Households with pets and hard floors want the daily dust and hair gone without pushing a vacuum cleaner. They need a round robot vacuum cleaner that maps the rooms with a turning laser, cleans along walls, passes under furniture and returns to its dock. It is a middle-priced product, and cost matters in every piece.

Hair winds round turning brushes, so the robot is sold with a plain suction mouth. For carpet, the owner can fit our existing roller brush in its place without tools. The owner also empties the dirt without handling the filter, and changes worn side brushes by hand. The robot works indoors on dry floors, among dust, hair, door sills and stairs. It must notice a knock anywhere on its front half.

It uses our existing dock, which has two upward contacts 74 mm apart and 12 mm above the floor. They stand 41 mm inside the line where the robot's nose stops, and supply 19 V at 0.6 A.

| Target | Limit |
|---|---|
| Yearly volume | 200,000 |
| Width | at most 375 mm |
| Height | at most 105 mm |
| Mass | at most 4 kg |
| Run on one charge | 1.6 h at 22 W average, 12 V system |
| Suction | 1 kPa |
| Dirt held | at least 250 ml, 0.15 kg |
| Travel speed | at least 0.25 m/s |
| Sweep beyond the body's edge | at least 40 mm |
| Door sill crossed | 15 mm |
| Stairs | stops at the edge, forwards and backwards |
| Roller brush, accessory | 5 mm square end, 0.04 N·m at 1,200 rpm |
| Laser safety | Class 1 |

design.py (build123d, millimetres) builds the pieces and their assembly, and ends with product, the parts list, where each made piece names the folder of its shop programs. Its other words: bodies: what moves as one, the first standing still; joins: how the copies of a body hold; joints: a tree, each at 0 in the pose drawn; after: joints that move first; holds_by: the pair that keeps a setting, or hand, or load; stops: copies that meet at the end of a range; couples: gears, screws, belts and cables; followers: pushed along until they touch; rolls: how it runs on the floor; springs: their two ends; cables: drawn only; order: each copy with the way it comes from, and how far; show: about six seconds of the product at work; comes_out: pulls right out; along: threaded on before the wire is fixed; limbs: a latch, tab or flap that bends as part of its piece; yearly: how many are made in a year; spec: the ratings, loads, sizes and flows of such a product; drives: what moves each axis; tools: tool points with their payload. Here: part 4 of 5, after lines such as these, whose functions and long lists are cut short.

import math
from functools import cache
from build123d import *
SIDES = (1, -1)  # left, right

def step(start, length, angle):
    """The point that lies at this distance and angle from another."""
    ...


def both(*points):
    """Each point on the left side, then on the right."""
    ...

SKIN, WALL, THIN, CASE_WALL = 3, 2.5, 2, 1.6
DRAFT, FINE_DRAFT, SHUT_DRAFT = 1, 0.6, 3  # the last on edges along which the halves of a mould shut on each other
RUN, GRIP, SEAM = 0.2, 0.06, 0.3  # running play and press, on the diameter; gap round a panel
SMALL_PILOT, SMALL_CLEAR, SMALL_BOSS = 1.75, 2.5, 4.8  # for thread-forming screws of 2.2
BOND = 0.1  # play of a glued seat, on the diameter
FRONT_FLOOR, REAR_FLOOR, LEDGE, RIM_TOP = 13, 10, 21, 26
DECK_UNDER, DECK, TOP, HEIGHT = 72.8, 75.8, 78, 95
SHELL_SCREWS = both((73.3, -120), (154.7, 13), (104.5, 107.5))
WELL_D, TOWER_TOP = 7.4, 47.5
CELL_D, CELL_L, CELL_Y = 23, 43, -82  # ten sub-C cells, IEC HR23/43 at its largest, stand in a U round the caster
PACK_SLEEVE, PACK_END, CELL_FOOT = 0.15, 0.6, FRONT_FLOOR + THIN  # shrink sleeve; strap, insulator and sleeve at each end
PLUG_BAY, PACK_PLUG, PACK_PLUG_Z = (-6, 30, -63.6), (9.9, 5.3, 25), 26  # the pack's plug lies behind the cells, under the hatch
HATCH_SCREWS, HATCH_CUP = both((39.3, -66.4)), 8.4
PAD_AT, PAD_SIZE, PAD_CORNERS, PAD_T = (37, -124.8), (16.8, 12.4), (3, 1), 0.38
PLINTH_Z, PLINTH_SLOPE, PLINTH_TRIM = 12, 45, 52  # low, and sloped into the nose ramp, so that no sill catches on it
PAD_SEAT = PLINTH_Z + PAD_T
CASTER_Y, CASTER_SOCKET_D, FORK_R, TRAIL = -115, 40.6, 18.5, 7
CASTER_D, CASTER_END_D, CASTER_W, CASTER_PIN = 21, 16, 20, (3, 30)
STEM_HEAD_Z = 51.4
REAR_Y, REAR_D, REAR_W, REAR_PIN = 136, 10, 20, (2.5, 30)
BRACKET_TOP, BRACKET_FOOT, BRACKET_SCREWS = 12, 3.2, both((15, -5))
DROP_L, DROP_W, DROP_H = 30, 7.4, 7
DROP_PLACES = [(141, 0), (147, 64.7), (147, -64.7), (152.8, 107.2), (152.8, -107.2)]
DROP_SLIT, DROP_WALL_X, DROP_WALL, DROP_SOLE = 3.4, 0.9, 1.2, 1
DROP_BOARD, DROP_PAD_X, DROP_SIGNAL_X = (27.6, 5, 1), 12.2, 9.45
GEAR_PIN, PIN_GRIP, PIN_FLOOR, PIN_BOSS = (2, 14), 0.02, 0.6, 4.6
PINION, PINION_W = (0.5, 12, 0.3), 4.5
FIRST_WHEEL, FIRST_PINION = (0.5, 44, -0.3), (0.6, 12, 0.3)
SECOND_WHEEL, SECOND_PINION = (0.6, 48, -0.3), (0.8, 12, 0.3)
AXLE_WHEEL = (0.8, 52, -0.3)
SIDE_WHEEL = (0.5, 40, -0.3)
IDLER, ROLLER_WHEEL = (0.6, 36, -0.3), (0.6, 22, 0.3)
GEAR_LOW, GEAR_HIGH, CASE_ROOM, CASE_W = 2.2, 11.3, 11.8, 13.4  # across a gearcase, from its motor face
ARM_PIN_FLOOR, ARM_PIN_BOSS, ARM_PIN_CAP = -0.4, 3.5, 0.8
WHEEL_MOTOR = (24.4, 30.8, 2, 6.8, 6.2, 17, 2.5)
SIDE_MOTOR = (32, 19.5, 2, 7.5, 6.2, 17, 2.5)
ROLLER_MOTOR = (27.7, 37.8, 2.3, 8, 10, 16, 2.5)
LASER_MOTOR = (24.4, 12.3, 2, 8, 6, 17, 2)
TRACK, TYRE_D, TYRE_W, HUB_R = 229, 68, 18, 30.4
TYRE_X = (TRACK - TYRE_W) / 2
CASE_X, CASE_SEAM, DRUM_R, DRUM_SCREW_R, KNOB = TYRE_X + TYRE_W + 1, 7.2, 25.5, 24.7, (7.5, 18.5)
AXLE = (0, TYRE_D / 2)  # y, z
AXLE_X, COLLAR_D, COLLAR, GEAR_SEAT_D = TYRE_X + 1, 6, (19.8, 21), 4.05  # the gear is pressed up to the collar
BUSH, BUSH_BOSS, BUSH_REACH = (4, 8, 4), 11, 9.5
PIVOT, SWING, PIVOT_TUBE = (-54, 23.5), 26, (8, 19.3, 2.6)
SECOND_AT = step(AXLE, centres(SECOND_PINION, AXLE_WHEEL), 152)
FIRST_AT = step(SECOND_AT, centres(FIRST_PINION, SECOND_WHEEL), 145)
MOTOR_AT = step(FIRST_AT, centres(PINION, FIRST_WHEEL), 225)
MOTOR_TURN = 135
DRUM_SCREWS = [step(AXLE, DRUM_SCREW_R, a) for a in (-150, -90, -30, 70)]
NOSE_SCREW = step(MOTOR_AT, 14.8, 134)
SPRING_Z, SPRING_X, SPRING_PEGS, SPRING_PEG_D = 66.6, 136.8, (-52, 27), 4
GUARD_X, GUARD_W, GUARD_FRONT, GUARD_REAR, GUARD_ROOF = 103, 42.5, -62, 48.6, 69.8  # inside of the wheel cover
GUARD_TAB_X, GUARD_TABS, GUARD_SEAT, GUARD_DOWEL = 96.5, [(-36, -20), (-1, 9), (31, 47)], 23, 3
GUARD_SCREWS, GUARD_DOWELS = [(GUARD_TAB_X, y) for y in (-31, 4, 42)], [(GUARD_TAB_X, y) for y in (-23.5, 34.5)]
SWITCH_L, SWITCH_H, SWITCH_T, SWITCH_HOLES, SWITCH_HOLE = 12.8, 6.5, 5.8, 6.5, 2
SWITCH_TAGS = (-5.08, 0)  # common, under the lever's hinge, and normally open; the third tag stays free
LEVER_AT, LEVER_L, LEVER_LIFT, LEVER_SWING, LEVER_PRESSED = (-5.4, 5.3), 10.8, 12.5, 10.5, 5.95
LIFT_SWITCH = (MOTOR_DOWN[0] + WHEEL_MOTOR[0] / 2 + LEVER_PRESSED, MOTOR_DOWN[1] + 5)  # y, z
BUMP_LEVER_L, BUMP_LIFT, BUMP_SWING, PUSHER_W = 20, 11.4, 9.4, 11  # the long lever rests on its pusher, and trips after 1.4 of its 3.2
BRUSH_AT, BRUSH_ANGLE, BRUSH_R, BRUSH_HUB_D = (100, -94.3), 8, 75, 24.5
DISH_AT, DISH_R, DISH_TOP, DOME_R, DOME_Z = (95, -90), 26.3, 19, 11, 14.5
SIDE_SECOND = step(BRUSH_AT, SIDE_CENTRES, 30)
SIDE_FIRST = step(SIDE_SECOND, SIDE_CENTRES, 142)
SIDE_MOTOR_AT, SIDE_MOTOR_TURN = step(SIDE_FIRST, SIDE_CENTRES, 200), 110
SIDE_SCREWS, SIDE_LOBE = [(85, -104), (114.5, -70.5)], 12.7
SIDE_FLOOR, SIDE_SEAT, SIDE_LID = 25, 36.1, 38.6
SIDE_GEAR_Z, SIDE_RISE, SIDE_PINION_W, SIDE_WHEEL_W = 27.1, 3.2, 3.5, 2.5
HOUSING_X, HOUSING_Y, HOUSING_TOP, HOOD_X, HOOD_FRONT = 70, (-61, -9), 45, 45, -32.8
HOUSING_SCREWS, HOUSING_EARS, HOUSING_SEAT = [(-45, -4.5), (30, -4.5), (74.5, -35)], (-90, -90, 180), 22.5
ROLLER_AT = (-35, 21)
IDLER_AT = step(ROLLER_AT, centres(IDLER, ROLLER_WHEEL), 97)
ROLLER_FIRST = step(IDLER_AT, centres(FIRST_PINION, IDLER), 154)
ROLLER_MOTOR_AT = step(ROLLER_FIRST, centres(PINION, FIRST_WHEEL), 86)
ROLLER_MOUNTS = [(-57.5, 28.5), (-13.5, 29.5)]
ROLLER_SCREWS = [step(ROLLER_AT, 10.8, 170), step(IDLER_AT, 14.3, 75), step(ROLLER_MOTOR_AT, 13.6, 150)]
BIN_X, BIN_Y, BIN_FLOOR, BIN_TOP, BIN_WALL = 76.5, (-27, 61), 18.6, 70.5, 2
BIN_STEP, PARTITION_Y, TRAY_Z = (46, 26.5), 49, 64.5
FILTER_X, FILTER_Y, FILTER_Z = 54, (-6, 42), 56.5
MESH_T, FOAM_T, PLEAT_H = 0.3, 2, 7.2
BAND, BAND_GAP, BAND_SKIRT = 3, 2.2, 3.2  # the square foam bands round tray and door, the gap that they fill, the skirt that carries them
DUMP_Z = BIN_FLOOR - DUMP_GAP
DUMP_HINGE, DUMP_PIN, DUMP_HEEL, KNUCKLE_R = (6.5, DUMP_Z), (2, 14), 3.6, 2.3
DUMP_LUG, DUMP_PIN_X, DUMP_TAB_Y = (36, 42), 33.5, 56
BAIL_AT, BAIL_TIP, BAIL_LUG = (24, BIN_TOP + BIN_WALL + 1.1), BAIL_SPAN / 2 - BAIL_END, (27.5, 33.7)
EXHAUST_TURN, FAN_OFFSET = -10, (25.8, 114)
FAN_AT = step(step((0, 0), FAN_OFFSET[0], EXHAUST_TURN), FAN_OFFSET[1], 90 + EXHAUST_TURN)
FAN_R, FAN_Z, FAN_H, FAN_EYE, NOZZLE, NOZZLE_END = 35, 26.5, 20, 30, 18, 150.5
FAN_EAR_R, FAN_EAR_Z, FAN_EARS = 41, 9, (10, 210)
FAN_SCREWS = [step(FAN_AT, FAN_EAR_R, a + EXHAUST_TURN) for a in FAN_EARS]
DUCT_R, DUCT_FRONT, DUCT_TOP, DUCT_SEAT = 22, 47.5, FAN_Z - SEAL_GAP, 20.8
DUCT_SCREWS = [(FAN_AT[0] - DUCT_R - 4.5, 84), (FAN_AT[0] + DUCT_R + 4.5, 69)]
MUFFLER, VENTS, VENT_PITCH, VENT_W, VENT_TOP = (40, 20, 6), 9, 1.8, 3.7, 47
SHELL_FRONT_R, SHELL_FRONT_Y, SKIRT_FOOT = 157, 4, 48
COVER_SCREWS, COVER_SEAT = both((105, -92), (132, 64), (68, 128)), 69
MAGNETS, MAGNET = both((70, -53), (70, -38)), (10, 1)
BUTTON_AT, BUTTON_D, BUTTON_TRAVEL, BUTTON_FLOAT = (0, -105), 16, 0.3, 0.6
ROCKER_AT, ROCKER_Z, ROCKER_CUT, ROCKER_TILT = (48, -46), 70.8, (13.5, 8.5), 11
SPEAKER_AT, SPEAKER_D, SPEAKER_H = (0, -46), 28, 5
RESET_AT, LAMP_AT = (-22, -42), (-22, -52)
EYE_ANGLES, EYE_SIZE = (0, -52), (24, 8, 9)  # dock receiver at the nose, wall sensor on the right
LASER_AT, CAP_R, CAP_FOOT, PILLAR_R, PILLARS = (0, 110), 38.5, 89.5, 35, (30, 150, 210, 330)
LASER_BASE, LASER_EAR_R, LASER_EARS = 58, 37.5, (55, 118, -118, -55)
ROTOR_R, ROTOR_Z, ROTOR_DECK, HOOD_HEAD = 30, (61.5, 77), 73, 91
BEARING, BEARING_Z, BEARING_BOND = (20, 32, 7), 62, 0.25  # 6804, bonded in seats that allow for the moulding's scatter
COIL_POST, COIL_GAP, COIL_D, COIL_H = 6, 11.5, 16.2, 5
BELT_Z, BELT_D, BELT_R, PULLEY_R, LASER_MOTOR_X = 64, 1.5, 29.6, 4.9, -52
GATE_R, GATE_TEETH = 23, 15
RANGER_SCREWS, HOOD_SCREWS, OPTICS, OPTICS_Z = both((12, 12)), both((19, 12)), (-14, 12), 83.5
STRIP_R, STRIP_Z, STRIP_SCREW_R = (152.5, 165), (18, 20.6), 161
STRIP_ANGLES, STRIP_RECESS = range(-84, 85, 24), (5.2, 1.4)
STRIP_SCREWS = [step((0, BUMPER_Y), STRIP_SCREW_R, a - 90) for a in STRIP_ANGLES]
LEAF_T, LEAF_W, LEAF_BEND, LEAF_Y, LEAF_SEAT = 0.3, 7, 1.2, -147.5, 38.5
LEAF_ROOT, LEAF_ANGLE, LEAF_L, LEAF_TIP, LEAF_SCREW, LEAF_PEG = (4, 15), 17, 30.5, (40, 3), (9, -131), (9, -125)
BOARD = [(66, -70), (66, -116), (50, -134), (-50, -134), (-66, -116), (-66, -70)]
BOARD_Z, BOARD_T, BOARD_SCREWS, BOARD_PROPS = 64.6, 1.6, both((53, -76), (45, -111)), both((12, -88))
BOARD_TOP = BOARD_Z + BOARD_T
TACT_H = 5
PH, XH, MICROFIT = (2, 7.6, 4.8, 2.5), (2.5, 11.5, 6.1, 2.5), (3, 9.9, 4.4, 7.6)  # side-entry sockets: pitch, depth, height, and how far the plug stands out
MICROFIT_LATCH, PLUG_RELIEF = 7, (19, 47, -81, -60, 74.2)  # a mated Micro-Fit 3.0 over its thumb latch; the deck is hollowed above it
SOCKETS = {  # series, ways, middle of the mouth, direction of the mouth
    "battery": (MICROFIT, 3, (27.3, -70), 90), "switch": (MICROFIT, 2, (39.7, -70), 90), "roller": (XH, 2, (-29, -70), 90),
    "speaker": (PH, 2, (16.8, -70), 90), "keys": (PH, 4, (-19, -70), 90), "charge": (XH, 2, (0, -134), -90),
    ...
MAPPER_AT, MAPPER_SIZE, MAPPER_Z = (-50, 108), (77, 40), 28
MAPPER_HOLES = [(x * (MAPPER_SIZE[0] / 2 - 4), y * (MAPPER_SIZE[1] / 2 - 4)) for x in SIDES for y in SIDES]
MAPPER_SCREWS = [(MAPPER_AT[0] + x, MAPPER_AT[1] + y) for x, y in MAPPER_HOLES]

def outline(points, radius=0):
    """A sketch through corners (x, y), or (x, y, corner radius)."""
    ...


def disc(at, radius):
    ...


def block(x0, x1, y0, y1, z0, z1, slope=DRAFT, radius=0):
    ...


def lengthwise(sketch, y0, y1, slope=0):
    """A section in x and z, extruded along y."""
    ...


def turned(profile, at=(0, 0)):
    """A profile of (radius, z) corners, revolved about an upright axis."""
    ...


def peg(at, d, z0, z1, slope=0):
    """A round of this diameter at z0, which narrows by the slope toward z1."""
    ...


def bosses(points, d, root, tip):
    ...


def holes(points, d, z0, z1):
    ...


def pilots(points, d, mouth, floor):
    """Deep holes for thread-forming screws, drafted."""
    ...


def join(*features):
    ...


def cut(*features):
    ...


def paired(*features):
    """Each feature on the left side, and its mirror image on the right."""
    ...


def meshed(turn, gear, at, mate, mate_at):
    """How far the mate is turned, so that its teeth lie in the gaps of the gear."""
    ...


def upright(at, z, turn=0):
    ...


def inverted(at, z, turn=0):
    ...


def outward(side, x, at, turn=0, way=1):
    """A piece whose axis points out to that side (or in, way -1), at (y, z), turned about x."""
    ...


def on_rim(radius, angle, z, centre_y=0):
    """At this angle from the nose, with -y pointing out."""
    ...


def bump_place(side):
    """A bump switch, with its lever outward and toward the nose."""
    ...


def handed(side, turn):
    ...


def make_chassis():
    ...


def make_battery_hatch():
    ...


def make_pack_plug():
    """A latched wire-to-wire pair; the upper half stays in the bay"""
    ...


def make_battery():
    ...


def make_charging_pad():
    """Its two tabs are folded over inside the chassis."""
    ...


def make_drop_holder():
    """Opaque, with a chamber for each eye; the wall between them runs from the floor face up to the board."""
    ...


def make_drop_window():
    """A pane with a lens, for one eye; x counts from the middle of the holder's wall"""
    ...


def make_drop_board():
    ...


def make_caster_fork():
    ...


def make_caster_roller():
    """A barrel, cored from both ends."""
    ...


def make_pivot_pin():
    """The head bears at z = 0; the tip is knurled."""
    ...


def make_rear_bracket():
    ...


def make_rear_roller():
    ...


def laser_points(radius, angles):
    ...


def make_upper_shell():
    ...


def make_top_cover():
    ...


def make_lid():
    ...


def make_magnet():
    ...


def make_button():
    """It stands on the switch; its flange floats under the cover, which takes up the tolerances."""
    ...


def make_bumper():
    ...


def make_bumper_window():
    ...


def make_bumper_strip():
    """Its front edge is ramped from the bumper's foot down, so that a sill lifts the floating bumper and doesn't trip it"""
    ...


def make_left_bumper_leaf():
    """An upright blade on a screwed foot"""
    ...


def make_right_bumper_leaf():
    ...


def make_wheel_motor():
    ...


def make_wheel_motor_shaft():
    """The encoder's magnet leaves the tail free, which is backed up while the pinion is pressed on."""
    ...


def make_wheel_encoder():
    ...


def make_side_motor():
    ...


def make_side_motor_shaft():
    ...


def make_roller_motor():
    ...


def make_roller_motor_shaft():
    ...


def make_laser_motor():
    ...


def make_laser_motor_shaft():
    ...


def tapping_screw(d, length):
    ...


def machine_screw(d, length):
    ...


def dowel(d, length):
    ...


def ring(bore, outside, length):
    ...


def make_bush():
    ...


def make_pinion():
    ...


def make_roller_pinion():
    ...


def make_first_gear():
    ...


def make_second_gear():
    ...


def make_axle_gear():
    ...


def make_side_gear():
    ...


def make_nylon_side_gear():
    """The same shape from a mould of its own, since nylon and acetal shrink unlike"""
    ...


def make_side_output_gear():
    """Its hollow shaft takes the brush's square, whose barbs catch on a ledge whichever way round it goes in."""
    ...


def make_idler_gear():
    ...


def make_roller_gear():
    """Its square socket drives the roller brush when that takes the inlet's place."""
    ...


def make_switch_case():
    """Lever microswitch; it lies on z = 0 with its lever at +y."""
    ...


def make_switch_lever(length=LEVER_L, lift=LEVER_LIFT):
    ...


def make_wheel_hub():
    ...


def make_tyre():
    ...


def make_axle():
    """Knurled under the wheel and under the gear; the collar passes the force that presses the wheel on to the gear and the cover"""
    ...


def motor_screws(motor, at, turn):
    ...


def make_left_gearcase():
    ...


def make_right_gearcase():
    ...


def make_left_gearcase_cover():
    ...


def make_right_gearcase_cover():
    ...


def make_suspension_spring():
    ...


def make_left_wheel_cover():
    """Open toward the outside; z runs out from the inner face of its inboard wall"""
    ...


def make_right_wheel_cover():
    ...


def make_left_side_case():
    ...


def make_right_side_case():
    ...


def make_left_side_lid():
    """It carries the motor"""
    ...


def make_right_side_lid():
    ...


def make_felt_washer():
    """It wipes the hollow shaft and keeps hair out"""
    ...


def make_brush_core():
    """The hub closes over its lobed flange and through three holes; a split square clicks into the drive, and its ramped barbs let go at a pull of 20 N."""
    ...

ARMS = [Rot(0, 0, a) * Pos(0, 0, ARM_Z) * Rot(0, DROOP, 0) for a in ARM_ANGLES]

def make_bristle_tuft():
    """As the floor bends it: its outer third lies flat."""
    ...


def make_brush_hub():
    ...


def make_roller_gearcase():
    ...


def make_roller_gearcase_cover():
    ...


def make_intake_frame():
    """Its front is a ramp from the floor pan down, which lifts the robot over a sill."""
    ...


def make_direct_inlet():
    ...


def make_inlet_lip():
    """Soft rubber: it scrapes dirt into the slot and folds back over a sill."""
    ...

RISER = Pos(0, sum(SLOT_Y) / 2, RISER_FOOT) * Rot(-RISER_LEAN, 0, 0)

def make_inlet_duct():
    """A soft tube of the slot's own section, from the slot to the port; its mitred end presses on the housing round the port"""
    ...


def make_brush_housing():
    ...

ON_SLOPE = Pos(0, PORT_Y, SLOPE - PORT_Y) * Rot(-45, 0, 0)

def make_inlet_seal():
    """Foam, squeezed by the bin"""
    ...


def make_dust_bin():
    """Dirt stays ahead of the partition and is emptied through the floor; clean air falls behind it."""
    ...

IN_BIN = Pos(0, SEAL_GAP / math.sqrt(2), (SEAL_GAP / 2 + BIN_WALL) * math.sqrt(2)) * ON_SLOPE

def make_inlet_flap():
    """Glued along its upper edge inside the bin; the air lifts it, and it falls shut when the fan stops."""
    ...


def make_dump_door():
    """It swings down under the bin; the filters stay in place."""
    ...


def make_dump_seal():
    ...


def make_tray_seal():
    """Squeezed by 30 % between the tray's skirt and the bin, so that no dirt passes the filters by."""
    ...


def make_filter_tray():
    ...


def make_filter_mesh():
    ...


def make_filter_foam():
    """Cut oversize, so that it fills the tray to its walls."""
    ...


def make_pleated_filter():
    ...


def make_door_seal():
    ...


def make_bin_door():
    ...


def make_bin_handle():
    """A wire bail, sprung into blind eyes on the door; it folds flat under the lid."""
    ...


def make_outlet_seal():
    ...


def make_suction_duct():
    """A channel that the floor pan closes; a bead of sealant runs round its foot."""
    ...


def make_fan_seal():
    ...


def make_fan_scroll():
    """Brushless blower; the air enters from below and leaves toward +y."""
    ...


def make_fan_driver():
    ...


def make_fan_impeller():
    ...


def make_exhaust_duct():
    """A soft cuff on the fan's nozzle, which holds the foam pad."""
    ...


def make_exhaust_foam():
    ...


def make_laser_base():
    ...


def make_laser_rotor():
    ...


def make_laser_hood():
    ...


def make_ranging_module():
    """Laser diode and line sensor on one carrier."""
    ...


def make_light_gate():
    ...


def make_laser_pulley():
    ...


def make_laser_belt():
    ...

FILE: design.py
def make_turret_cap():
    under, pillars = HEIGHT - WALL, [step((0, 0), PILLAR_R, a) for a in PILLARS]
    with BuildPart() as cap:
        join(turned([(0, under), (CAP_R - THIN, under), (CAP_R - THIN + 0.1, CAP_FOOT), (CAP_R, CAP_FOOT), (CAP_R - 0.1, HEIGHT, 2.4), (0, HEIGHT)]))
        join(*bosses(pillars, SMALL_BOSS - 0.3, under, DECK))
        cut(*pilots(pillars, SMALL_PILOT, DECK, DECK + 8))
    return cap.part


# Electrics

def make_main_board():
    with BuildPart() as board:
        with BuildSketch():
            add(outline(BOARD))
            with Locations(*BOARD_SCREWS):
                Circle(1.35, mode=Mode.SUBTRACT)
            with Locations(*[step(at, -4.6, way) for series, _, at, way in SOCKETS.values() if series == MICROFIT]):
                Circle(1.5, mode=Mode.SUBTRACT)  # for the pegs of the Micro-Fit 3.0 sockets
        extrude(amount=BOARD_T)
    return board.part

def socket(series, ways):
    """A keyed side-entry socket with its plug; the mouth lies at x = 0 and faces +x."""
    pitch, deep, high, out = series
    half = (ways + 1) * pitch / 2
    with BuildPart() as part:
        join(block(-deep, 0, -half, half, 0, high, 0), block(0, out, 0.6 - half, half - 0.6, 0.5, high - 0.5, 0), block(0, out, -0.6, 0.6, high - 0.5, high, 0))
        if series == MICROFIT:
            join(block(-deep / 2, out, -1.7, 1.7, high, MICROFIT_LATCH, 0))  # thumb latch
    return part.part


def make_tact_switch():
    with BuildPart() as switch:
        join(block(-3, 3, -3, 3, 0, TACT_H - 1.5, 0))
        cut(peg((0, 0), 3.6, TACT_H - 2.5 - BUTTON_TRAVEL, TACT_H))
    return switch.part


def make_tact_plunger():
    with BuildPart() as plunger:
        join(peg((0, 0), 3.5, TACT_H - 2.5, TACT_H))
    return plunger.part


def make_rocker_housing():
    long, wide = ROCKER_CUT
    with BuildPart() as housing:
        join(block(-7.5, 7.5, -5.25, 5.25, 0, 1.5, 0), block(-long / 2, long / 2, -wide / 2, wide / 2, 0, -10.5, 0))
        join(*[block(x - 0.3, x + 0.3, -1.4, 1.4, -10.5, -16.5, 0) for x in (0, 5)])  # terminals
        join(*paired(lengthwise(outline([(long / 2 - 0.5, -BIN_WALL - 0.05), (long / 2 + 0.45, -BIN_WALL - 0.05), (long / 2 - 0.5, -7)]), -2, 2)))  # snap wings
        cut(block(-5.8, 5.8, -3.3, 3.3, -3.2, 1.5, 0))
        cut(lengthwise(disc((0, 0.2), 0.85), -4, 4))
    return housing.part


def make_rocker():
    with BuildPart() as rocker:
        join(lengthwise(outline([(-5, -1.5), (5, -1.5), (5, 2.8), (0, 2), (-5, 2.8)]), -3.2, 3.2), lengthwise(disc((0, 0), 0.8), -3.9, 3.9))
    return rocker.part


def make_wifi_lamp():
    with BuildPart() as lamp:
        join(turned([(0, 0), (1.9, 0), (1.9, 1), (1.5, 1), (1.5, 4, 1.2), (0, 4)]), *paired(block(1, 1.5, -0.25, 0.25, 0, -4, 0)))
    return lamp.part


def make_speaker():
    r = SPEAKER_D / 2
    with BuildPart() as speaker:
        join(turned([(0, -1.2), (5, -1.8), (r - 2, -0.6), (r - 2, 0), (r, 0), (r, -1.1), (r - 2.3, -1.1), (11, -3.1), (6.75, -3.1), (6.75, -SPEAKER_H, 0.5), (0, -SPEAKER_H)]))
    return speaker.part


def make_infrared_eye():
    """Two lenses look toward -y."""
    wide, deep, high = EYE_SIZE
    with BuildPart() as eye:
        join(block(-wide / 2, wide / 2, 0.6, deep, 0, high, 0))
        with Locations(*[(s * wide / 4, 0.6, high / 2) for s in SIDES]):
            Cylinder(2.5, 1.2, rotation=(90, 0, 0))
    return eye.part


def make_mapping_module():
    long, wide = MAPPER_SIZE
    with BuildPart() as module:
        join(block(-long / 2, long / 2, -wide / 2, wide / 2, 0, 1.6, 0, 2))
        join(block(-14, 2, -8, 8, 1.6, 3, 0), block(7, 15, -7, 7, 1.6, 2.8, 0), block(-30, -18, -7, 6, 1.6, 3.6, 0), block(19, 30, -9, 9, 1.6, 4, 0))  # processor, memory, radio, shield
        join(block(-26, -14, -wide / 2, 5 - wide / 2, 1.6, 6, 0), block(10, 20, -wide / 2, 5 - wide / 2, 1.6, 6, 0))  # sockets
        cut(*holes(MAPPER_HOLES, SMALL_CLEAR, 0, 2))
    return module.part


# Where the moving pieces stand

NAMES = {1: "left", -1: "right"}
TYRE_TURN = -90  # a block stands on the floor
AXLE_TURN = 0
SECOND_TURN = meshed(AXLE_TURN, AXLE_WHEEL, AXLE, SECOND_PINION, SECOND_AT)
FIRST_TURN = meshed(SECOND_TURN, SECOND_WHEEL, SECOND_AT, FIRST_PINION, FIRST_AT)
PINION_TURN = meshed(FIRST_TURN, FIRST_WHEEL, FIRST_AT, PINION, MOTOR_AT)
BRUSH_TURN = 180 - BRUSH_ANGLE
SIDE_SECOND_TURN = meshed(BRUSH_TURN, SIDE_WHEEL, BRUSH_AT, PINION, SIDE_SECOND)
SIDE_FIRST_TURN = meshed(SIDE_SECOND_TURN, SIDE_WHEEL, SIDE_SECOND, PINION, SIDE_FIRST)
SIDE_PINION_TURN = meshed(SIDE_FIRST_TURN, SIDE_WHEEL, SIDE_FIRST, PINION, SIDE_MOTOR_AT)
IDLER_TURN = meshed(0, ROLLER_WHEEL, ROLLER_AT, IDLER, IDLER_AT)
ROLLER_FIRST_TURN = meshed(IDLER_TURN, IDLER, IDLER_AT, FIRST_PINION, ROLLER_FIRST)
ROLLER_PINION_TURN = meshed(ROLLER_FIRST_TURN, FIRST_WHEEL, ROLLER_FIRST, PINION, ROLLER_MOTOR_AT)
PINION_Z = CASE_WALL + 0.3
SIDE_MOTOR_Z = SIDE_LID + CASE_WALL
LASER_MOTOR_PLACE = (LASER_AT[0] + LASER_MOTOR_X, LASER_AT[1])
FAN = upright(FAN_AT, FAN_Z, EXHAUST_TURN)
EXHAUST = Rot(0, 0, EXHAUST_TURN) * Pos(0, NOZZLE_END, FAN_Z)
LIFT_SWITCHES = [Location(Plane((x, *LIFT_SWITCH), x_dir=(0, 0, -1), z_dir=(-1, 0, 0))) for x in (GUARD_X - THIN, THIN + SWITCH_T - GUARD_X)]
BUMP_SWITCHES = [bump_place(side) for side in SIDES]
DROPS = [on_rim(r, a, LEDGE) for r, a in DROP_PLACES]
DROP_PANES = [place * upright((DROP_WALL_X, 0), DROP_SOLE, turn) for place in DROPS for turn in (0, 180)]
PACK_PLUG_PLACE = Pos(CELL_D, PLUG_BAY[2], FRONT_FLOOR - 1) * Rot(FINE_DRAFT, 0, 0) * Pos(0, -BOND / 2, PACK_PLUG_Z - FRONT_FLOOR + 1)  # flat on the drafted wall
KEYS = [upright(BUTTON_AT, BOARD_TOP), upright(RESET_AT, DECK_UNDER - TACT_H + 1.5)]
EYES = [on_rim(SHELL_FRONT_R, a, SKIRT_FOOT, SHELL_FRONT_Y) for a in EYE_ANGLES]


def side_place(side, at, z, turn=0):
    return upright((side * at[0], at[1]), z, handed(side, turn))


def in_case(side, at, depth, turn=0):
    return outward(side, CASE_X + depth, at, turn)


def in_roller_case(at, depth, turn=0, way=1):
    return outward(-1, HOUSING_X + depth, at, turn, way)


def sockets(series, ways):
    return [upright(at, BOARD_TOP, way) for kind, count, at, way in SOCKETS.values() if (kind, count) == (series, ways)]


def point(place, x, y, z):
    return [round(v, 2) for v in (place * Pos(x, y, z)).position]


def way(place, x, y, z):
    return [round(v, 3) for v in (place * Pos(x, y, z)).position - place.position]


# The harness

RED, BLUE, YELLOW, ORANGE, DARK, PALE = (f"{colour} plastic" for colour in ("red", "blue", "yellow", "orange", "black", "white"))
POLES, SENSOR = ((1, RED), (-1, DARK)), (RED, ORANGE, DARK)
LANE_Z, RIM_Y = BOARD_TOP + PH[2] / 2, -140.5  # leads run back under the deck through the combs, and come down ahead of the board


def lead(d, finish, *corners, body="frame", end=()):
    """A cable through these corners, each rounded to four diameters where there is room."""
    at = [Vector(*p) for p in corners]
    ways = [(b - a).normalized() for a, b in zip(at, at[1:])]
    backs = [0, *[4 * d * math.tan(math.radians(a.get_angle(b)) / 2) for a, b in zip(ways, ways[1:])], 0]
    room = [min(1, 0.98 * (b - a).length / (p + q or 1)) for a, b, p, q in zip(at, at[1:], backs, backs[1:])]
    stations = [(at[0], ways[0])]
    for k in range(1, len(at) - 1):
        back = backs[k] * min(room[k - 1], room[k])
        stations += [(at[k] - ways[k - 1] * back, ways[k - 1]), (at[k] + ways[k] * back, ways[k])]
    stations.append((at[-1], ways[-1]))
    stations = [s for k, s in enumerate(stations) if k == 0 or (s[0] - stations[k - 1][0]).length > 0.6 or k == len(stations) - 1]
    return {"d": d, "finish": finish, "through": [*[[body, [round(v, 2) for v in p], [round(v, 3) for v in w]] for p, w in stations], *end]}


def loom(d, colours, first, corners, last, end=lambda k: (), body="frame"):
    """Cores side by side along these corners; first and last give the two ends of the core that lies k from the middle."""
    places = [k - (len(colours) - 1) / 2 for k in range(len(colours))]
    return [lead(d, colour, *first(k), *[Vector(*p) + Vector(1, 1, 1) * (0.75 * d * k) for p in corners], *last(k), body=body, end=end(k)) for k, colour in zip(places, colours)]


def plug(name, aside, length):
    """The back of a plug, and the corner that lies this far behind it."""
    (_, _, high, out), _, at, turn = SOCKETS[name]
    return [point(upright(at, BOARD_TOP + high / 2, turn), out + behind, aside, 0) for behind in (0, length)]


def drop(name, aside, z):
    """From a plug at the board's front edge, out and down."""
    (*_, out), _, (_, y), _ = SOCKETS[name]
    start, corner = plug(name, aside, y - out - RIM_Y)
    return start, corner, (*corner[:2], z)


def drop_pads(place):
    return lambda k: [point(place, {-1: -DROP_PAD_X, 0: DROP_SIGNAL_X, 1: DROP_PAD_X}[k], 0, DROP_H + rise) for rise in (6, 0)]


def eye_tags(place):
    return lambda k: [point(place, 2 * k - EYE_SIZE[0] / 4, EYE_SIZE[1] + out, EYE_SIZE[2] / 2) for out in (4.5, 0)]


def side_leads(s):
    name, n = NAMES[s], 1 if s > 0 else 2
    flip = lambda *points: [(s * x, y, z) for x, y, z in points]
    encoder = in_case(s, MOTOR_AT, 0, 90 * s)
    on_encoder = lambda k: [[f"{name} arm", point(encoder, 1.3 * k, -10.4, -WHEEL_MOTOR[1] - 5.4), [0, -1, 0]]]
    lift, bump, front, rear = LIFT_SWITCHES[n - 1], BUMP_SWITCHES[n - 1], DROPS[n], DROPS[n + 2]
    lift_tags, bump_tags = [point(lift, x, -5, SWITCH_T / 2) for x in SWITCH_TAGS], [point(bump, x, -4.2, SWITCH_T / 2 - 0.6 * s) for x in SWITCH_TAGS]
    near, far = (step(SIDE_MOTOR_AT, k * SIDE_MOTOR[0] / 3, SIDE_MOTOR_TURN) for k in (-1, 1))
    tag_z = SIDE_MOTOR_Z + SIDE_MOTOR[1] + 1.8
    return [
        *loom(0.9, (RED, DARK, ORANGE, PALE, YELLOW, BLUE), lambda k: plug(f"{name} wheel", 2 * k - 2, 22 + s * 0.7 * k), flip((90.5, -12, LANE_Z), (90, -12, 57)), lambda k: (), on_encoder),
        *[lead(1.1, BLUE, *plug(f"{name} wheel", 7 - 2 * k, 28.8 - 1.4 * k), (tag[0] - s * (0.8 + 1.4 * k), 2 * k - 6, LANE_Z), (tag[0], 2 * k - 6, tag[2]), tag) for k, tag in enumerate(lift_tags)],
        lead(1.2, RED, *plug(f"{name} brush", -s, 10), *flip((near[0] - 4, near[1] - 9, tag_z), (*near, tag_z))),
        lead(1.2, DARK, *plug(f"{name} brush", s, 6), *flip((80, -98, tag_z), (80, -82, tag_z), (*far, tag_z))),
        *[lead(1.1, BLUE, *drop(f"{name} sensors", s * (2 * k - 7) + 1, 44 + 2 * k), *flip((62, -135, 44 + 2 * k), (82, -124, 44 + 2 * k)), (*tag[:2], 44 + 2 * k), tag) for k, tag in enumerate(bump_tags)],
        *loom(0.8, SENSOR, lambda k: drop(f"{name} sensors", 2 * k, 58 + k), [*flip((60, -134, 59), (83, -122, 60), (113, -90, 60)), point(front, -s * 6, 0, 39)], drop_pads(front)),
        *loom(0.8, SENSOR, lambda k: plug(f"{name} sensors", 2 * k + 6 * s, 3.5), [*flip((58, -133, 66), (84, -120, 65), (94.5, -104, 65), (94.5, 40, 65), (94.5, 57, 58)), point(rear, s * 6, 0, 37)], drop_pads(rear)),
        lead(1.5, DARK if s > 0 else RED, *drop("charge", s * XH[0] / 2, 55), *flip((17, -133, 48), (PAD_AT[0] - 6.5, PAD_AT[1], 40), (PAD_AT[0] - 6.5, PAD_AT[1], PAD_SEAT + THIN + PAD_T))),
    ]


def harness():
    (x, y), (lamp_x, lamp_y), (key_x, key_y), (laser_x, laser_y) = ROCKER_AT, LAMP_AT, RESET_AT, LASER_AT
    tag_x, (motor_y, motor_z), tag = ROLLER_MOTOR[1] + 2.5 - HOUSING_X, ROLLER_MOTOR_AT, ROLLER_MOTOR[0] / 3
    fan = lambda k: [point(FAN * Rot(0, 0, -30), r, 2 * k, FAN_H + 6) for r in (42, 17.5)]
    mapper = lambda dx, ahead, z=MAPPER_Z + 4: (MAPPER_AT[0] + dx, MAPPER_AT[1] - MAPPER_SIZE[1] / 2 - ahead, z)
    switch, roller = [plug("switch", s * MICROFIT[0] / 2, 4.5) for s in SIDES], plug("roller", -XH[0] / 2, 3)
    in_line = lambda k, z: point(PACK_PLUG_PLACE, -k * MICROFIT[0], -PACK_PLUG[1] / 2, z)
    bay_y, top_of_plug = in_line(0, 0)[1], lambda k: [(*in_line(k, PACK_PLUG[2])[:2], z) for z in (56.6, PACK_PLUG_Z + PACK_PLUG[2])]
    slack = lambda k: [(2 * k, CELL_Y + 7, 55), (2 * k, bay_y, 55), (2 * k, bay_y, 18.4 + 2 * k), (in_line(k, 0)[0], bay_y, 18.4 + 2 * k)]  # lets the pack come out before it is unplugged
    return [
        *loom(1.6, (RED, DARK, PALE), slack, (), lambda k: [in_line(k, 0)]),
        *loom(1.6, (RED, DARK, PALE), lambda k: plug("battery", k * MICROFIT[0], 6), (), lambda k: [(CELL_D - k * MICROFIT[0], -56.5, 56.6), *top_of_plug(k)]),
        lead(1.5, RED, *switch[0], (*switch[0][1][:2], 55.5), (x - 8, y, 55.5), (x - 0.3, y, 55.5)),
        lead(1.5, RED, *switch[1], (*switch[1][1][:2], 55.5), (x + 5, y - 10, 55.5), (x + 5, y - 1.4, 55.5)),
        lead(1.5, RED, *roller, (-27, roller[1][1], motor_z), (-27, motor_y - tag, motor_z), (tag_x, motor_y - tag, motor_z)),
        lead(1.5, DARK, *plug("roller", XH[0] / 2, 7), (-27, -51, motor_z + 2), (-27, motor_y + tag, motor_z), (tag_x, motor_y + tag, motor_z)),
        *[lead(1, colour, *plug("speaker", s, 10), (*step(SPEAKER_AT, 9, -45 - 20 * s), DECK_UNDER - 3.4)) for s, colour in POLES],
        *[lead(0.9, colour, *plug("keys", 2 - s, 6), (lamp_x + 1.25 * s, lamp_y - 4, 67), (lamp_x + 1.25 * s, lamp_y, DECK_UNDER - 4.8)) for s, colour in POLES],
        *[lead(0.9, BLUE, *plug("keys", s - 2, 6), (key_x + 4 - s, key_y - 10, 66), (key_x - 2 * s, key_y - 4, 66), (key_x - 2 * s, key_y, DECK_UNDER - TACT_H + 1.5)) for s in SIDES],
        *side_leads(1), *side_leads(-1),
        *loom(0.8, SENSOR, lambda k: drop("nose sensor", 2 * k, 52), [(0, RIM_Y, LEAF_SEAT + 6), (0, RIM_Y, LEAF_SEAT - 4.5)], drop_pads(DROPS[0])),  # down between the feet of the bumper's leaves
        *loom(0.8, (RED, ORANGE, YELLOW, DARK), lambda k: drop("dock receiver", 2 * k, 62), (), eye_tags(EYES[0])),
        *loom(0.8, SENSOR, lambda k: drop("wall sensor", 2 * k, 52 + k), [(-60, -135, 54), (-83, -122, 53)], eye_tags(EYES[1])),
        *loom(1.1, (RED, DARK, BLUE, YELLOW), lambda k: plug("fan", 2 * k, 17.5 - k), [(86.5, 45, LANE_Z), (87.2, 68, 59)], fan),
        *loom(1.1, (RED, DARK, RED, DARK, PALE, YELLOW), lambda k: plug("mapping", 2 * k, 19 - 0.8 * k), [(-87.5, 50, LANE_Z), (-87.5, 79, 60), mapper(-20, 9, 50)], lambda k: [mapper(2 * k - 20, ahead) for ahead in (9, 0)]),
        *loom(0.9, (RED, YELLOW, DARK), lambda k: [mapper(17.5 + 1.5 * k, ahead) for ahead in (0, 8)], [mapper(17.5, 8, 48), (laser_x, laser_y, 48)], lambda k: [(laser_x + 0.95 * k, laser_y, BEARING_Z + COIL_H)]),
        *[lead(1.1, colour, mapper(12.5 + s, 0), mapper(12.5 + s, 6), mapper(12.5 + s, 6, 44), (MAPPER_AT[0] + 12 + s, laser_y + s * LASER_MOTOR[0] / 3, 44), (LASER_MOTOR_PLACE[0] + 1.2, laser_y + s * LASER_MOTOR[0] / 3, 44)) for s, colour in POLES],
        *[lead(0.8, colour, *[(*step(LASER_AT, 7, angle), z) for z in (BEARING_Z + COIL_H, ROTOR_DECK + 4)], body="laser head") for angle, colour in ((0, RED), (90, YELLOW), (180, DARK))],
        *[lead(0.8, colour, (GATE_R, laser_y + k, ROTOR_DECK), (GATE_R, laser_y + k, ROTOR_DECK + 4.7), (15, laser_y + k, ROTOR_DECK + 4.7), body="laser head") for k, colour in enumerate(SENSOR, -1)],
    ]


if __name__ == "__main__":
    short_screw, mid_screw, long_screw = (tapping_screw(2.2, length) for length in (6.5, 9.5, 13))
    big_screw, long_big_screw = tapping_screw(2.9, 9.5), tapping_screw(2.9, 13)
    motor_screw, laser_motor_screw = machine_screw(2.5, 4), machine_screw(2, 4)
    gear_pin, bush, pivot_pin = dowel(*GEAR_PIN), make_bush(), make_pivot_pin()
    motor_pinion, first_gear, second_gear, axle_gear = make_pinion(), make_first_gear(), make_second_gear(), make_axle_gear()
    side_gear, nylon_side_gear, side_output_gear = make_side_gear(), make_nylon_side_gear(), make_side_output_gear()
    wheel_hub, tyre, axle, spring = make_wheel_hub(), make_tyre(), make_axle(), make_suspension_spring()
    wheel_motor, wheel_shaft, encoder = make_wheel_motor(), make_wheel_motor_shaft(), make_wheel_encoder()
    side_motor, side_shaft, felt = make_side_motor(), make_side_motor_shaft(), make_felt_washer()
    core, hub, tuft = make_brush_core(), make_brush_hub(), make_bristle_tuft()
    switch_case, switch_lever, eye = make_switch_case(), make_switch_lever(), make_infrared_eye()
    bump_lever, pad, magnet = make_switch_lever(BUMP_LEVER_L, BUMP_LIFT), make_charging_pad(), make_magnet()
    drop_holder, drop_window, drop_board = make_drop_holder(), make_drop_window(), make_drop_board()
    laser, lead_in_first = upright(LASER_AT, 0), inverted((0, 0), PINION_W)
    assembly = Compound(children=[
        Pos() * make_chassis(),  # Chassis-1
        *[upright(p, PLINTH_Z) * pad for p in both(PAD_AT)],  # Charging pad
        *[place * drop_holder for place in DROPS],  # Drop holder
        *[place * drop_window for place in DROP_PANES],  # Drop window
        *[place * Pos(0, 0, DROP_H) * Rot(180, 0, 0) * drop_board for place in DROPS],  # Drop board
        Pos(0, CASTER_Y) * make_caster_fork(),  # Caster fork-1
        outward(1, 0, (CASTER_Y + TRAIL, CASTER_D / 2)) * make_caster_roller(),  # Caster roller-1
        outward(1, -CASTER_PIN[1] / 2, (CASTER_Y + TRAIL, CASTER_D / 2)) * dowel(*CASTER_PIN),  # Caster pin-1
        Pos(0, REAR_Y) * make_rear_bracket(),  # Rear bracket-1
        outward(1, 0, (REAR_Y, REAR_D / 2)) * make_rear_roller(),  # Rear roller-1
        outward(1, -REAR_PIN[1] / 2, (REAR_Y, REAR_D / 2)) * dowel(*REAR_PIN),  # Rear pin-1
        *[Pos(x, REAR_Y + y, BRACKET_TOP + THIN) * short_screw for x, y in BRACKET_SCREWS],  # Bracket screw
        outward(1, GUARD_X, (0, 0)) * make_left_wheel_cover(),  # Left wheel cover-1
        outward(1, -GUARD_X, (0, 0)) * make_right_wheel_cover(),  # Right wheel cover-1
        outward(1, CASE_X, (0, 0)) * make_left_gearcase(),  # Left gearcase-1
        outward(1, -CASE_X, (0, 0)) * make_right_gearcase(),  # Right gearcase-1
        outward(1, CASE_X, (0, 0)) * make_left_gearcase_cover(),  # Left gearcase cover-1
        outward(1, -CASE_X, (0, 0)) * make_right_gearcase_cover(),  # Right gearcase cover-1
        *[in_case(s, MOTOR_AT, 0, MOTOR_TURN + 90 - 90 * s) * wheel_motor for s in SIDES],  # Wheel motor
        *[in_case(s, MOTOR_AT, 0) * wheel_shaft for s in SIDES],  # Wheel motor shaft
        *[in_case(s, MOTOR_AT, 0, 90 * s) * encoder for s in SIDES],  # Wheel encoder
        *[in_case(s, p, CASE_WALL) * motor_screw for s in SIDES for p in motor_screws(WHEEL_MOTOR, MOTOR_AT, MOTOR_TURN)],  # Wheel motor screw
        *[in_case(s, MOTOR_AT, PINION_Z, PINION_TURN) * lead_in_first * motor_pinion for s in SIDES],  # Pinion
        *[in_case(s, FIRST_AT, GEAR_LOW, FIRST_TURN) * first_gear for s in SIDES],  # First gear
        *[in_case(s, SECOND_AT, GEAR_LOW, SECOND_TURN) * second_gear for s in SIDES],  # Second gear
        *[in_case(s, AXLE, 0, AXLE_TURN) * axle_gear for s in SIDES],  # Axle gear
        *[in_case(s, p, ARM_PIN_FLOOR) * gear_pin for s in SIDES for p in (FIRST_AT, SECOND_AT)],  # Gear pin
        *[in_case(s, AXLE, depth) * bush for s in SIDES for depth in (-BUSH_REACH, CASE_ROOM)],  # Bush
        *[outward(s, AXLE_X, AXLE) * axle for s in SIDES],  # Axle
        *[outward(s, TYRE_X, AXLE, TYRE_TURN) * wheel_hub for s in SIDES],  # Wheel hub
        *[outward(s, TYRE_X, AXLE, TYRE_TURN) * tyre for s in SIDES],  # Tyre
        *[in_case(s, p, CASE_W) * long_screw for s in SIDES for p in DRUM_SCREWS],  # Drum screw
        *[in_case(s, NOSE_SCREW, CASE_SEAM + CASE_WALL) * short_screw for s in SIDES],  # Gearcase screw
        *[in_case(s, PIVOT, PIVOT_TUBE[2] + RUN) * pivot_pin for s in SIDES],  # Pivot pin
        Pos(0, CASTER_Y, STEM_HEAD_Z) * pivot_pin,  # Pivot pin-3
        *[Pos(s * SPRING_X, SPRING_PEGS[0] - SPRING_PEG_D / 2, SPRING_Z) * Rot(-90, 0, 0) * spring for s in SIDES],  # Suspension spring
        *[place * switch_case for place in LIFT_SWITCHES],  # Switch case
        *[place * switch_lever for place in LIFT_SWITCHES],  # Switch lever
        *[place * switch_case for place in BUMP_SWITCHES],  # Bump switch case
        *[place * bump_lever for place in BUMP_SWITCHES],  # Bump switch lever
        *[upright((s * x, y), GUARD_SEAT + WALL) * big_screw for s in SIDES for x, y in GUARD_SCREWS],  # Wheel cover screw
        *[side_place(s, BRUSH_AT, DOME_Z + WALL) * felt for s in SIDES],  # Felt washer
        Pos() * make_left_side_case(),  # Left side case-1
        Pos() * make_right_side_case(),  # Right side case-1
        Pos() * make_left_side_lid(),  # Left side lid-1
        Pos() * make_right_side_lid(),  # Right side lid-1
        *[side_place(s, p, SIDE_FLOOR) * gear_pin for s in SIDES for p in (SIDE_FIRST, SIDE_SECOND)],  # Gear pin
        *[side_place(s, BRUSH_AT, 0, BRUSH_TURN) * side_output_gear for s in SIDES],  # Side output gear
        *[side_place(s, SIDE_SECOND, SIDE_GEAR_Z, SIDE_SECOND_TURN) * side_gear for s in SIDES],  # Side gear
        *[side_place(s, SIDE_FIRST, SIDE_GEAR_Z + SIDE_RISE, SIDE_FIRST_TURN) * nylon_side_gear for s in SIDES],  # Nylon side gear
        *[side_place(s, SIDE_MOTOR_AT, SIDE_MOTOR_Z, SIDE_MOTOR_TURN) * Rot(180, 0, 0) * side_motor for s in SIDES],  # Side motor
        *[side_place(s, SIDE_MOTOR_AT, SIDE_MOTOR_Z) * Rot(180, 0, 0) * side_shaft for s in SIDES],  # Side motor shaft
        *[side_place(s, SIDE_MOTOR_AT, SIDE_MOTOR_Z - PINION_Z, SIDE_PINION_TURN) * Rot(180, 0, 0) * lead_in_first * motor_pinion for s in SIDES],  # Pinion
        *[inverted((s * x, y), SIDE_LID) * motor_screw for s in SIDES for x, y in motor_screws(SIDE_MOTOR, SIDE_MOTOR_AT, SIDE_MOTOR_TURN)],  # Side motor screw
        *[upright((s * x, y), SIDE_MOTOR_Z) * long_big_screw for s in SIDES for x, y in SIDE_SCREWS],  # Side drive screw
        side_place(1, BRUSH_AT, 0, BRUSH_TURN) * core,  # Green brush core-1
        side_place(-1, BRUSH_AT, 0, BRUSH_TURN) * core,  # Red brush core-1
        *[side_place(s, BRUSH_AT, 0, BRUSH_TURN) * hub for s in SIDES],  # Brush hub
        *[side_place(s, BRUSH_AT, 0, BRUSH_TURN) * arm * tuft for s in SIDES for arm in ARMS],  # Bristle tuft
        Pos() * make_brush_housing(),  # Brush housing-1
        in_roller_case((0, 0), 0, way=-1) * make_roller_gearcase(),  # Roller gearcase-1
        in_roller_case((0, 0), 0, way=-1) * make_roller_gearcase_cover(),  # Roller gearcase cover-1
        in_roller_case(ROLLER_MOTOR_AT, 0) * make_roller_motor(),  # Roller motor-1
        in_roller_case(ROLLER_MOTOR_AT, 0) * make_roller_motor_shaft(),  # Roller motor shaft-1
        *[in_roller_case(p, CASE_WALL) * motor_screw for p in motor_screws(ROLLER_MOTOR, ROLLER_MOTOR_AT, 0)],  # Roller motor screw
        in_roller_case(ROLLER_MOTOR_AT, PINION_Z, ROLLER_PINION_TURN) * lead_in_first * make_roller_pinion(),  # Roller pinion-1
        in_roller_case(ROLLER_FIRST, GEAR_LOW, ROLLER_FIRST_TURN) * first_gear,  # First gear-3
        in_roller_case(IDLER_AT, 0, IDLER_TURN) * make_idler_gear(),  # Idler gear-1
        in_roller_case(ROLLER_AT, 0) * make_roller_gear(),  # Roller gear-1
        *[in_roller_case(p, PIN_FLOOR) * gear_pin for p in (ROLLER_FIRST, IDLER_AT)],  # Gear pin
        *[in_roller_case(p, CASE_W) * mid_screw for p in ROLLER_SCREWS],  # Roller cover screw
        *[in_roller_case(p, THIN) * short_screw for p in ROLLER_MOUNTS],  # Roller mount screw
        *[upright(p, HOUSING_SEAT + WALL) * big_screw for p in HOUSING_SCREWS],  # Housing screw
        ON_SLOPE * make_inlet_seal(),  # Inlet seal-1
        Pos() * make_intake_frame(),  # Intake frame-1
        Pos() * make_direct_inlet(),  # Direct inlet-1
        Pos() * make_inlet_lip(),  # Inlet lip-1
        RISER * make_inlet_duct(),  # Inlet duct-1
        Pos() * make_suction_duct(),  # Suction duct-1
        *[upright(p, DUCT_TOP - 0.5) * big_screw for p in DUCT_SCREWS],  # Duct screw
        Pos(0, 0, DUCT_TOP) * make_outlet_seal(),  # Outlet seal-1
        upright(FAN_AT, DUCT_TOP) * make_fan_seal(),  # Fan seal-1
        FAN * make_fan_scroll(),  # Fan scroll-1
        FAN * make_fan_driver(),  # Fan driver-1
        FAN * make_fan_impeller(),  # Fan impeller-1
        *[upright(p, FAN_Z + FAN_EAR_Z + WALL) * big_screw for p in FAN_SCREWS],  # Fan screw
        EXHAUST * make_exhaust_duct(),  # Exhaust duct-1
        EXHAUST * Pos(0, CASE_WALL + MUFFLER[2]) * Rot(90, 0, 0) * make_exhaust_foam(),  # Exhaust foam-1
        Pos() * make_dust_bin(),  # Dust bin-1
        IN_BIN * make_inlet_flap(),  # Inlet flap-1
        Pos() * make_dump_door(),  # Dump door-1
        Pos(0, 0, DUMP_Z) * make_dump_seal(),  # Dump seal-1
        *[outward(s, DUMP_PIN_X - DUMP_PIN[1] / 2, DUMP_HINGE) * dowel(*DUMP_PIN) for s in SIDES],  # Dump pin
        Pos() * make_filter_tray(),  # Filter tray-1
        Pos(0, 0, TRAY_Z - BAND) * make_tray_seal(),  # Tray seal-1

        Pos(0, 0, FILTER_Z) * make_filter_mesh(),  # Filter mesh-1
        Pos(0, 0, FILTER_Z + MESH_T) * make_filter_foam(),  # Filter foam-1
        Pos(0, 0, FILTER_Z + MESH_T + FOAM_T) * make_pleated_filter(),  # Pleated filter-1
        Pos() * make_bin_door(),  # Bin door-1
        Pos(0, 0, BIN_TOP - BAND) * make_door_seal(),  # Door seal-1
        Pos(0, *BAIL_AT) * make_bin_handle(),  # Bin handle-1
        upright(MAPPER_AT, MAPPER_Z) * make_mapping_module(),  # Mapping module-1
        *[upright(p, MAPPER_Z + BOARD_T) * short_screw for p in MAPPER_SCREWS],  # Mapper screw
        Pos() * make_left_bumper_leaf(),  # Left bumper leaf-1
        Pos() * make_right_bumper_leaf(),  # Right bumper leaf-1
        *[upright(p, LEAF_SEAT + LEAF_T) * short_screw for p in both(LEAF_SCREW)],  # Leaf screw
        Pos(0, 0, BOARD_Z) * make_main_board(),  # Main board-1
        *[place * socket(MICROFIT, 3) for place in sockets(MICROFIT, 3)],  # Battery plug
        *[place * socket(MICROFIT, 2) for place in sockets(MICROFIT, 2)],  # Switch plug
        *[place * socket(XH, 2) for place in sockets(XH, 2)],  # Power plug
        *[place * socket(PH, 2) for place in sockets(PH, 2)],  # Two-way plug
        *[place * socket(PH, 3) for place in sockets(PH, 3)],  # Three-way plug
        *[place * socket(PH, 4) for place in sockets(PH, 4)],  # Four-way plug
        *[place * socket(PH, 6) for place in sockets(PH, 6)],  # Six-way plug
        *[place * socket(PH, 8) for place in sockets(PH, 8)],  # Eight-way plug
        *[place * socket(PH, 9) for place in sockets(PH, 9)],  # Nine-way plug
        *[place * make_tact_switch() for place in KEYS],  # Tact switch
        *[place * make_tact_plunger() for place in KEYS],  # Tact plunger
        upright(LAMP_AT, DECK_UNDER - 1) * make_wifi_lamp(),  # Wi-Fi lamp-1
        *[upright(p, BOARD_TOP) * short_screw for p in BOARD_SCREWS],  # Board screw
        Pos() * make_upper_shell(),  # Upper shell-1
        EYES[0] * eye,  # Dock receiver-1
        EYES[1] * eye,  # Wall sensor-1
        upright(SPEAKER_AT, DECK_UNDER) * make_speaker(),  # Speaker-1
        upright(ROCKER_AT, ROCKER_Z) * make_rocker_housing(),  # Rocker housing-1
        upright(ROCKER_AT, ROCKER_Z + RUN) * Rot(0, ROCKER_TILT, 0) * make_rocker(),  # Rocker-1
        upright(BUTTON_AT, 0) * make_button(),  # Button-1
        Pos() * make_lid(),  # Lid-1
        *[upright(p, z) * magnet for z in (DECK + BOND, DECK - BOND - MAGNET[1]) for p in MAGNETS],  # Magnet
        Pos() * make_top_cover(),  # Top cover-1
        *[inverted(p, COVER_SEAT - THIN) * short_screw for p in COVER_SCREWS],  # Cover screw
        laser * make_turret_cap(),  # Turret cap-1
        *[inverted(p, DECK_UNDER) * mid_screw for p in laser_points(PILLAR_R, PILLARS)],  # Cap screw
        laser * make_laser_base(),  # Laser base-1
        upright(LASER_AT, BEARING_Z) * ring(BEARING[0] + 3.9, *BEARING[1:]),  # Bearing outer ring-1
        upright(LASER_AT, BEARING_Z) * ring(BEARING[0], BEARING[0] + 3.8, BEARING[2]),  # Bearing inner ring-1
        upright(LASER_AT, BEARING_Z) * ring(COIL_POST, COIL_GAP - 0.5, COIL_H),  # Fixed coil-1
        upright(LASER_AT, BEARING_Z) * ring(COIL_GAP + 0.5, COIL_D, COIL_H),  # Turning coil-1
        upright(LASER_MOTOR_PLACE, LASER_BASE, 90) * make_laser_motor(),  # Laser motor-1
        upright(LASER_MOTOR_PLACE, LASER_BASE) * make_laser_motor_shaft(),  # Laser motor shaft-1
        *[upright(p, LASER_BASE + THIN) * laser_motor_screw for p in motor_screws(LASER_MOTOR, LASER_MOTOR_PLACE, 90)],  # Laser motor screw
        inverted(LASER_MOTOR_PLACE, BELT_Z) * make_laser_pulley(),  # Laser pulley-1
        upright(LASER_AT, BELT_Z) * make_laser_belt(),  # Laser belt-1
        laser * make_laser_rotor(),  # Laser rotor-1
        laser * make_light_gate(),  # Light gate-1
        laser * make_ranging_module(),  # Ranging module-1
        *[laser * upright(p, ROTOR_DECK + 4 + BOARD_T) * short_screw for p in RANGER_SCREWS],  # Ranger screw
        laser * make_laser_hood(),  # Laser hood-1
        *[laser * upright(p, HOOD_HEAD - 2.9) * short_screw for p in HOOD_SCREWS],  # Hood screw
        *[inverted(p, LASER_BASE) * big_screw for p in laser_points(LASER_EAR_R, LASER_EARS)],  # Laser screw
        *[inverted(p, TOWER_TOP - WALL) * big_screw for p in SHELL_SCREWS],  # Shell screw
        Pos() * make_bumper(),  # Bumper-1
        Pos() * make_bumper_window(),  # Bumper window-1
        Pos() * make_bumper_strip(),  # Bumper strip-1
        *[inverted(p, STRIP_Z[0] + STRIP_RECESS[1]) * short_screw for p in STRIP_SCREWS],  # Strip screw
        PACK_PLUG_PLACE * make_pack_plug(),  # Pack plug-1
        Pos(0, 0, CELL_FOOT) * make_battery(),  # Battery-1
        Pos() * make_battery_hatch(),  # Battery hatch-1
        *[inverted(p, FRONT_FLOOR + THIN) * mid_screw for p in HATCH_SCREWS],  # Hatch screw
    ])


# The product

UP, DOWN = [0, 0, 1], [0, 0, -1]
BLACK, WHITE, GREY, NATURAL, SMOKED = "#323234 plastic", "white plastic", "#9c9c9e plastic", "#ece8da plastic", "#1c1416 plastic"
POM = "acetal (POM)"
WHEEL_UNIT = "brushed DC motor 370, 12 V, 6000 rpm, 0.0025 N m, stall 1.2 A, with Hall encoder"
SIDE_UNIT = "brushed DC motor 500, 12 V, 6000 rpm, 0.0012 N m, stall 0.6 A"
ROLLER_UNIT = "brushed DC motor 385, 12 V, 9500 rpm, 0.008 N m, short shaft"
LASER_UNIT = "flat brushed DC turntable motor 24.4 x 12.3, 5 V, 2400 rpm, 0.0006 N m"
FAN_UNIT = "brushless blower motor with fan and driver, 12 V 15 W, 15000 rpm"
SWITCH_UNIT = "lever microswitch 12.8 x 6.5 x 5.8, 30 V 1 A, solder tags"
BUMP_UNIT = "long-lever microswitch 12.8 x 6.5 x 5.8, lever 20, 30 V 1 A, solder tags"
ROCKER_UNIT = "rocker switch 15 x 10.5, 1-pole, 6 A 14 V DC"
TACT_UNIT = "tact switch 6 x 6 x 5, 1.6 N"
COIL_UNIT = "rotary transformer 5 V 1 W with driver, rectifier and infrared serial link"


def made(material, finish, *names, folder=None, **more):
    return {name: {"folder": folder or name.lower().replace(" ", "_"), "material": material, "finish": finish, **more} for name in names}


def standard(size, *names, **more):
    return {name: {"bought": size, **more} for name in names}


def bought(unit, material, finish, grams, **more):
    return {"bought": unit, "material": material, "finish": finish, "grams": grams, **more}


def motor_threads(motor):
    pitch = {2: 0.4, 2.5: 0.45}[motor[6]]
    return [{"male": False, "d": motor[6], "pitch": pitch, "from": [s * motor[5] / 2, 0, 0], "to": [s * motor[5] / 2, 0, -3.5]} for s in SIDES]


def copies(name, last, first=1):
    return [f"{name}-{k}" for k in range(first, last + 1)]


def share(name, each, side):
    """The copies of a piece that belong to one side."""
    return copies(name, each) if side > 0 else copies(name, 2 * each, each + 1)


def put(names, origin=None, travel=30, **more):
    names = [names] if isinstance(names, str) else names
    return {"put": names, **({"from": origin, "travel": travel} if origin else {}), **more}


def group(name, *steps):
    return {"group": name, "steps": list(steps)}


def hinge(name, on, at, axis, moves=None, **more):
    return {"name": name, "type": "hinge", "on": on, "moves": moves or name, "at": list(at), "axis": list(axis), **more}


def mesh(follows, drive, small, large, between):
    return {"follows": follows, "drive": drive, "ratio": -large[1] / small[1], "between": between}


def lever(name, place, swing):
    return hinge(name, "frame", point(place, *LEVER_AT, SWITCH_T / 2), way(place, 0, 0, -1), range=[0, swing])


def wheel_module(side):
    """Bodies, joins, joints and steps of one drive wheel with its suspension."""
    n, name, out, inward = 1 if side > 0 else 2, NAMES[side], [side, 0, 0], [-side, 0, 0]
    case, cover, guard = (f"{name.title()} {piece}-1" for piece in ("gearcase", "gearcase cover", "wheel cover"))
    one = lambda piece: f"{piece}-{n}"
    arm, pins, bushes, x, axis = f"{name} arm", share("Gear pin", 2, side), share("Bush", 2, side), side * CASE_X, [1, 0, 0]
    motor_bolts, case_screws = share("Wheel motor screw", 2, side), [*share("Drum screw", 4, side), one("Gearcase screw")]
    return {
        "bodies": {
            arm: [case, cover, one("Wheel motor"), one("Wheel encoder"), *pins, *bushes, *motor_bolts, *case_screws],
            f"{name} wheel": [one("Wheel hub"), one("Tyre"), one("Axle"), one("Axle gear")],
            f"{name} second gear": [one("Second gear")], f"{name} first gear": [one("First gear")],
            f"{name} wheel rotor": [one("Wheel motor shaft"), one("Pinion")], f"{name} lift lever": [one("Switch lever")],
        },
        "joins": [
            *[[pin, seat, "press"] for pin in pins for seat in (case, cover)], [bushes[0], case, "press"], [bushes[1], cover, "press"], [one("Pinion"), one("Wheel motor shaft"), "press"],
            [one("Axle"), one("Axle gear"), "press"], [one("Axle"), one("Wheel hub"), "press"], [one("Tyre"), one("Wheel hub"), "overmould"],
            [one("Pivot pin"), guard, "press"], [one("Switch case"), guard, "glue"],
        ],
        "joints": [
            hinge(f"{name} suspension", "frame", (x, *PIVOT), [-1, 0, 0], arm, range=[0, SWING], lifted=True),
            hinge(f"{name} wheel", arm, (side * TRACK / 2, *AXLE), axis), hinge(f"{name} second gear", arm, (x, *SECOND_AT), axis),
            hinge(f"{name} first gear", arm, (x, *FIRST_AT), axis), hinge(f"{name} wheel rotor", arm, (x, *MOTOR_AT), axis),
            lever(f"{name} lift lever", LIFT_SWITCHES[n - 1], LEVER_SWING),
        ],
        "stops": [{"joint": f"{name} suspension", "at": 0, "between": [case, guard]}, {"joint": f"{name} suspension", "at": SWING, "between": [case, "Chassis-1"]}],
        "couples": [
            mesh(f"{name} second gear", f"{name} wheel", SECOND_PINION, AXLE_WHEEL, [one("Second gear"), one("Axle gear")]),
            mesh(f"{name} first gear", f"{name} second gear", FIRST_PINION, SECOND_WHEEL, [one("First gear"), one("Second gear")]),
            mesh(f"{name} wheel rotor", f"{name} first gear", PINION, FIRST_WHEEL, [one("Pinion"), one("First gear")]),
        ],
        "followers": [{"joint": f"{name} lift lever", "between": [one("Switch lever"), one("Wheel motor")], "toward": -1}],
        "springs": [{"copy": one("Suspension spring"), "from": [arm, [side * SPRING_X, SPRING_PEGS[0] - SPRING_PEG_D / 2, SPRING_Z]], "to": ["frame", [side * SPRING_X, SPRING_PEGS[1] + SPRING_PEG_D / 2, SPRING_Z]]}],
        "drives": [{"joint": f"{name} wheel", "by": [one("Wheel motor"), one("Wheel motor shaft")], "rated": 0.11, "peak": 0.5, "speed": 480}],
        "order": [
            group(f"{name} axle", put(one("Axle")), put(one("Axle gear"), out)),
            group(f"{name} gearcase cover", put(cover), put(bushes[1], inward)),
            group(f"{name} wheel", put(one("Wheel hub")), put(one("Tyre"), inward)),  # the tyre is moulded over the hub
            group(
                arm, put(case), put(bushes[0], inward), put(pins, out), put([one("Wheel motor"), one("Wheel motor shaft"), one("Wheel encoder")], inward), put(motor_bolts, out),
                put(one("Pinion"), out), put(one("First gear"), out), put(f"@{name} axle", out, 50), put(one("Second gear"), out),
                put(f"@{name} gearcase cover", out), put(case_screws, out), put(f"@{name} wheel", inward, 60),
            ),
            group(f"{name} wheel module", put(guard), put(f"@{arm}", out, 80), put(one("Pivot pin"), out, 50), put(one("Suspension spring"), out), put([one("Switch case"), one("Switch lever")], inward)),
            put(f"@{name} wheel module", UP, 90), put(share("Wheel cover screw", 3, side), UP, 60),
        ],
    }
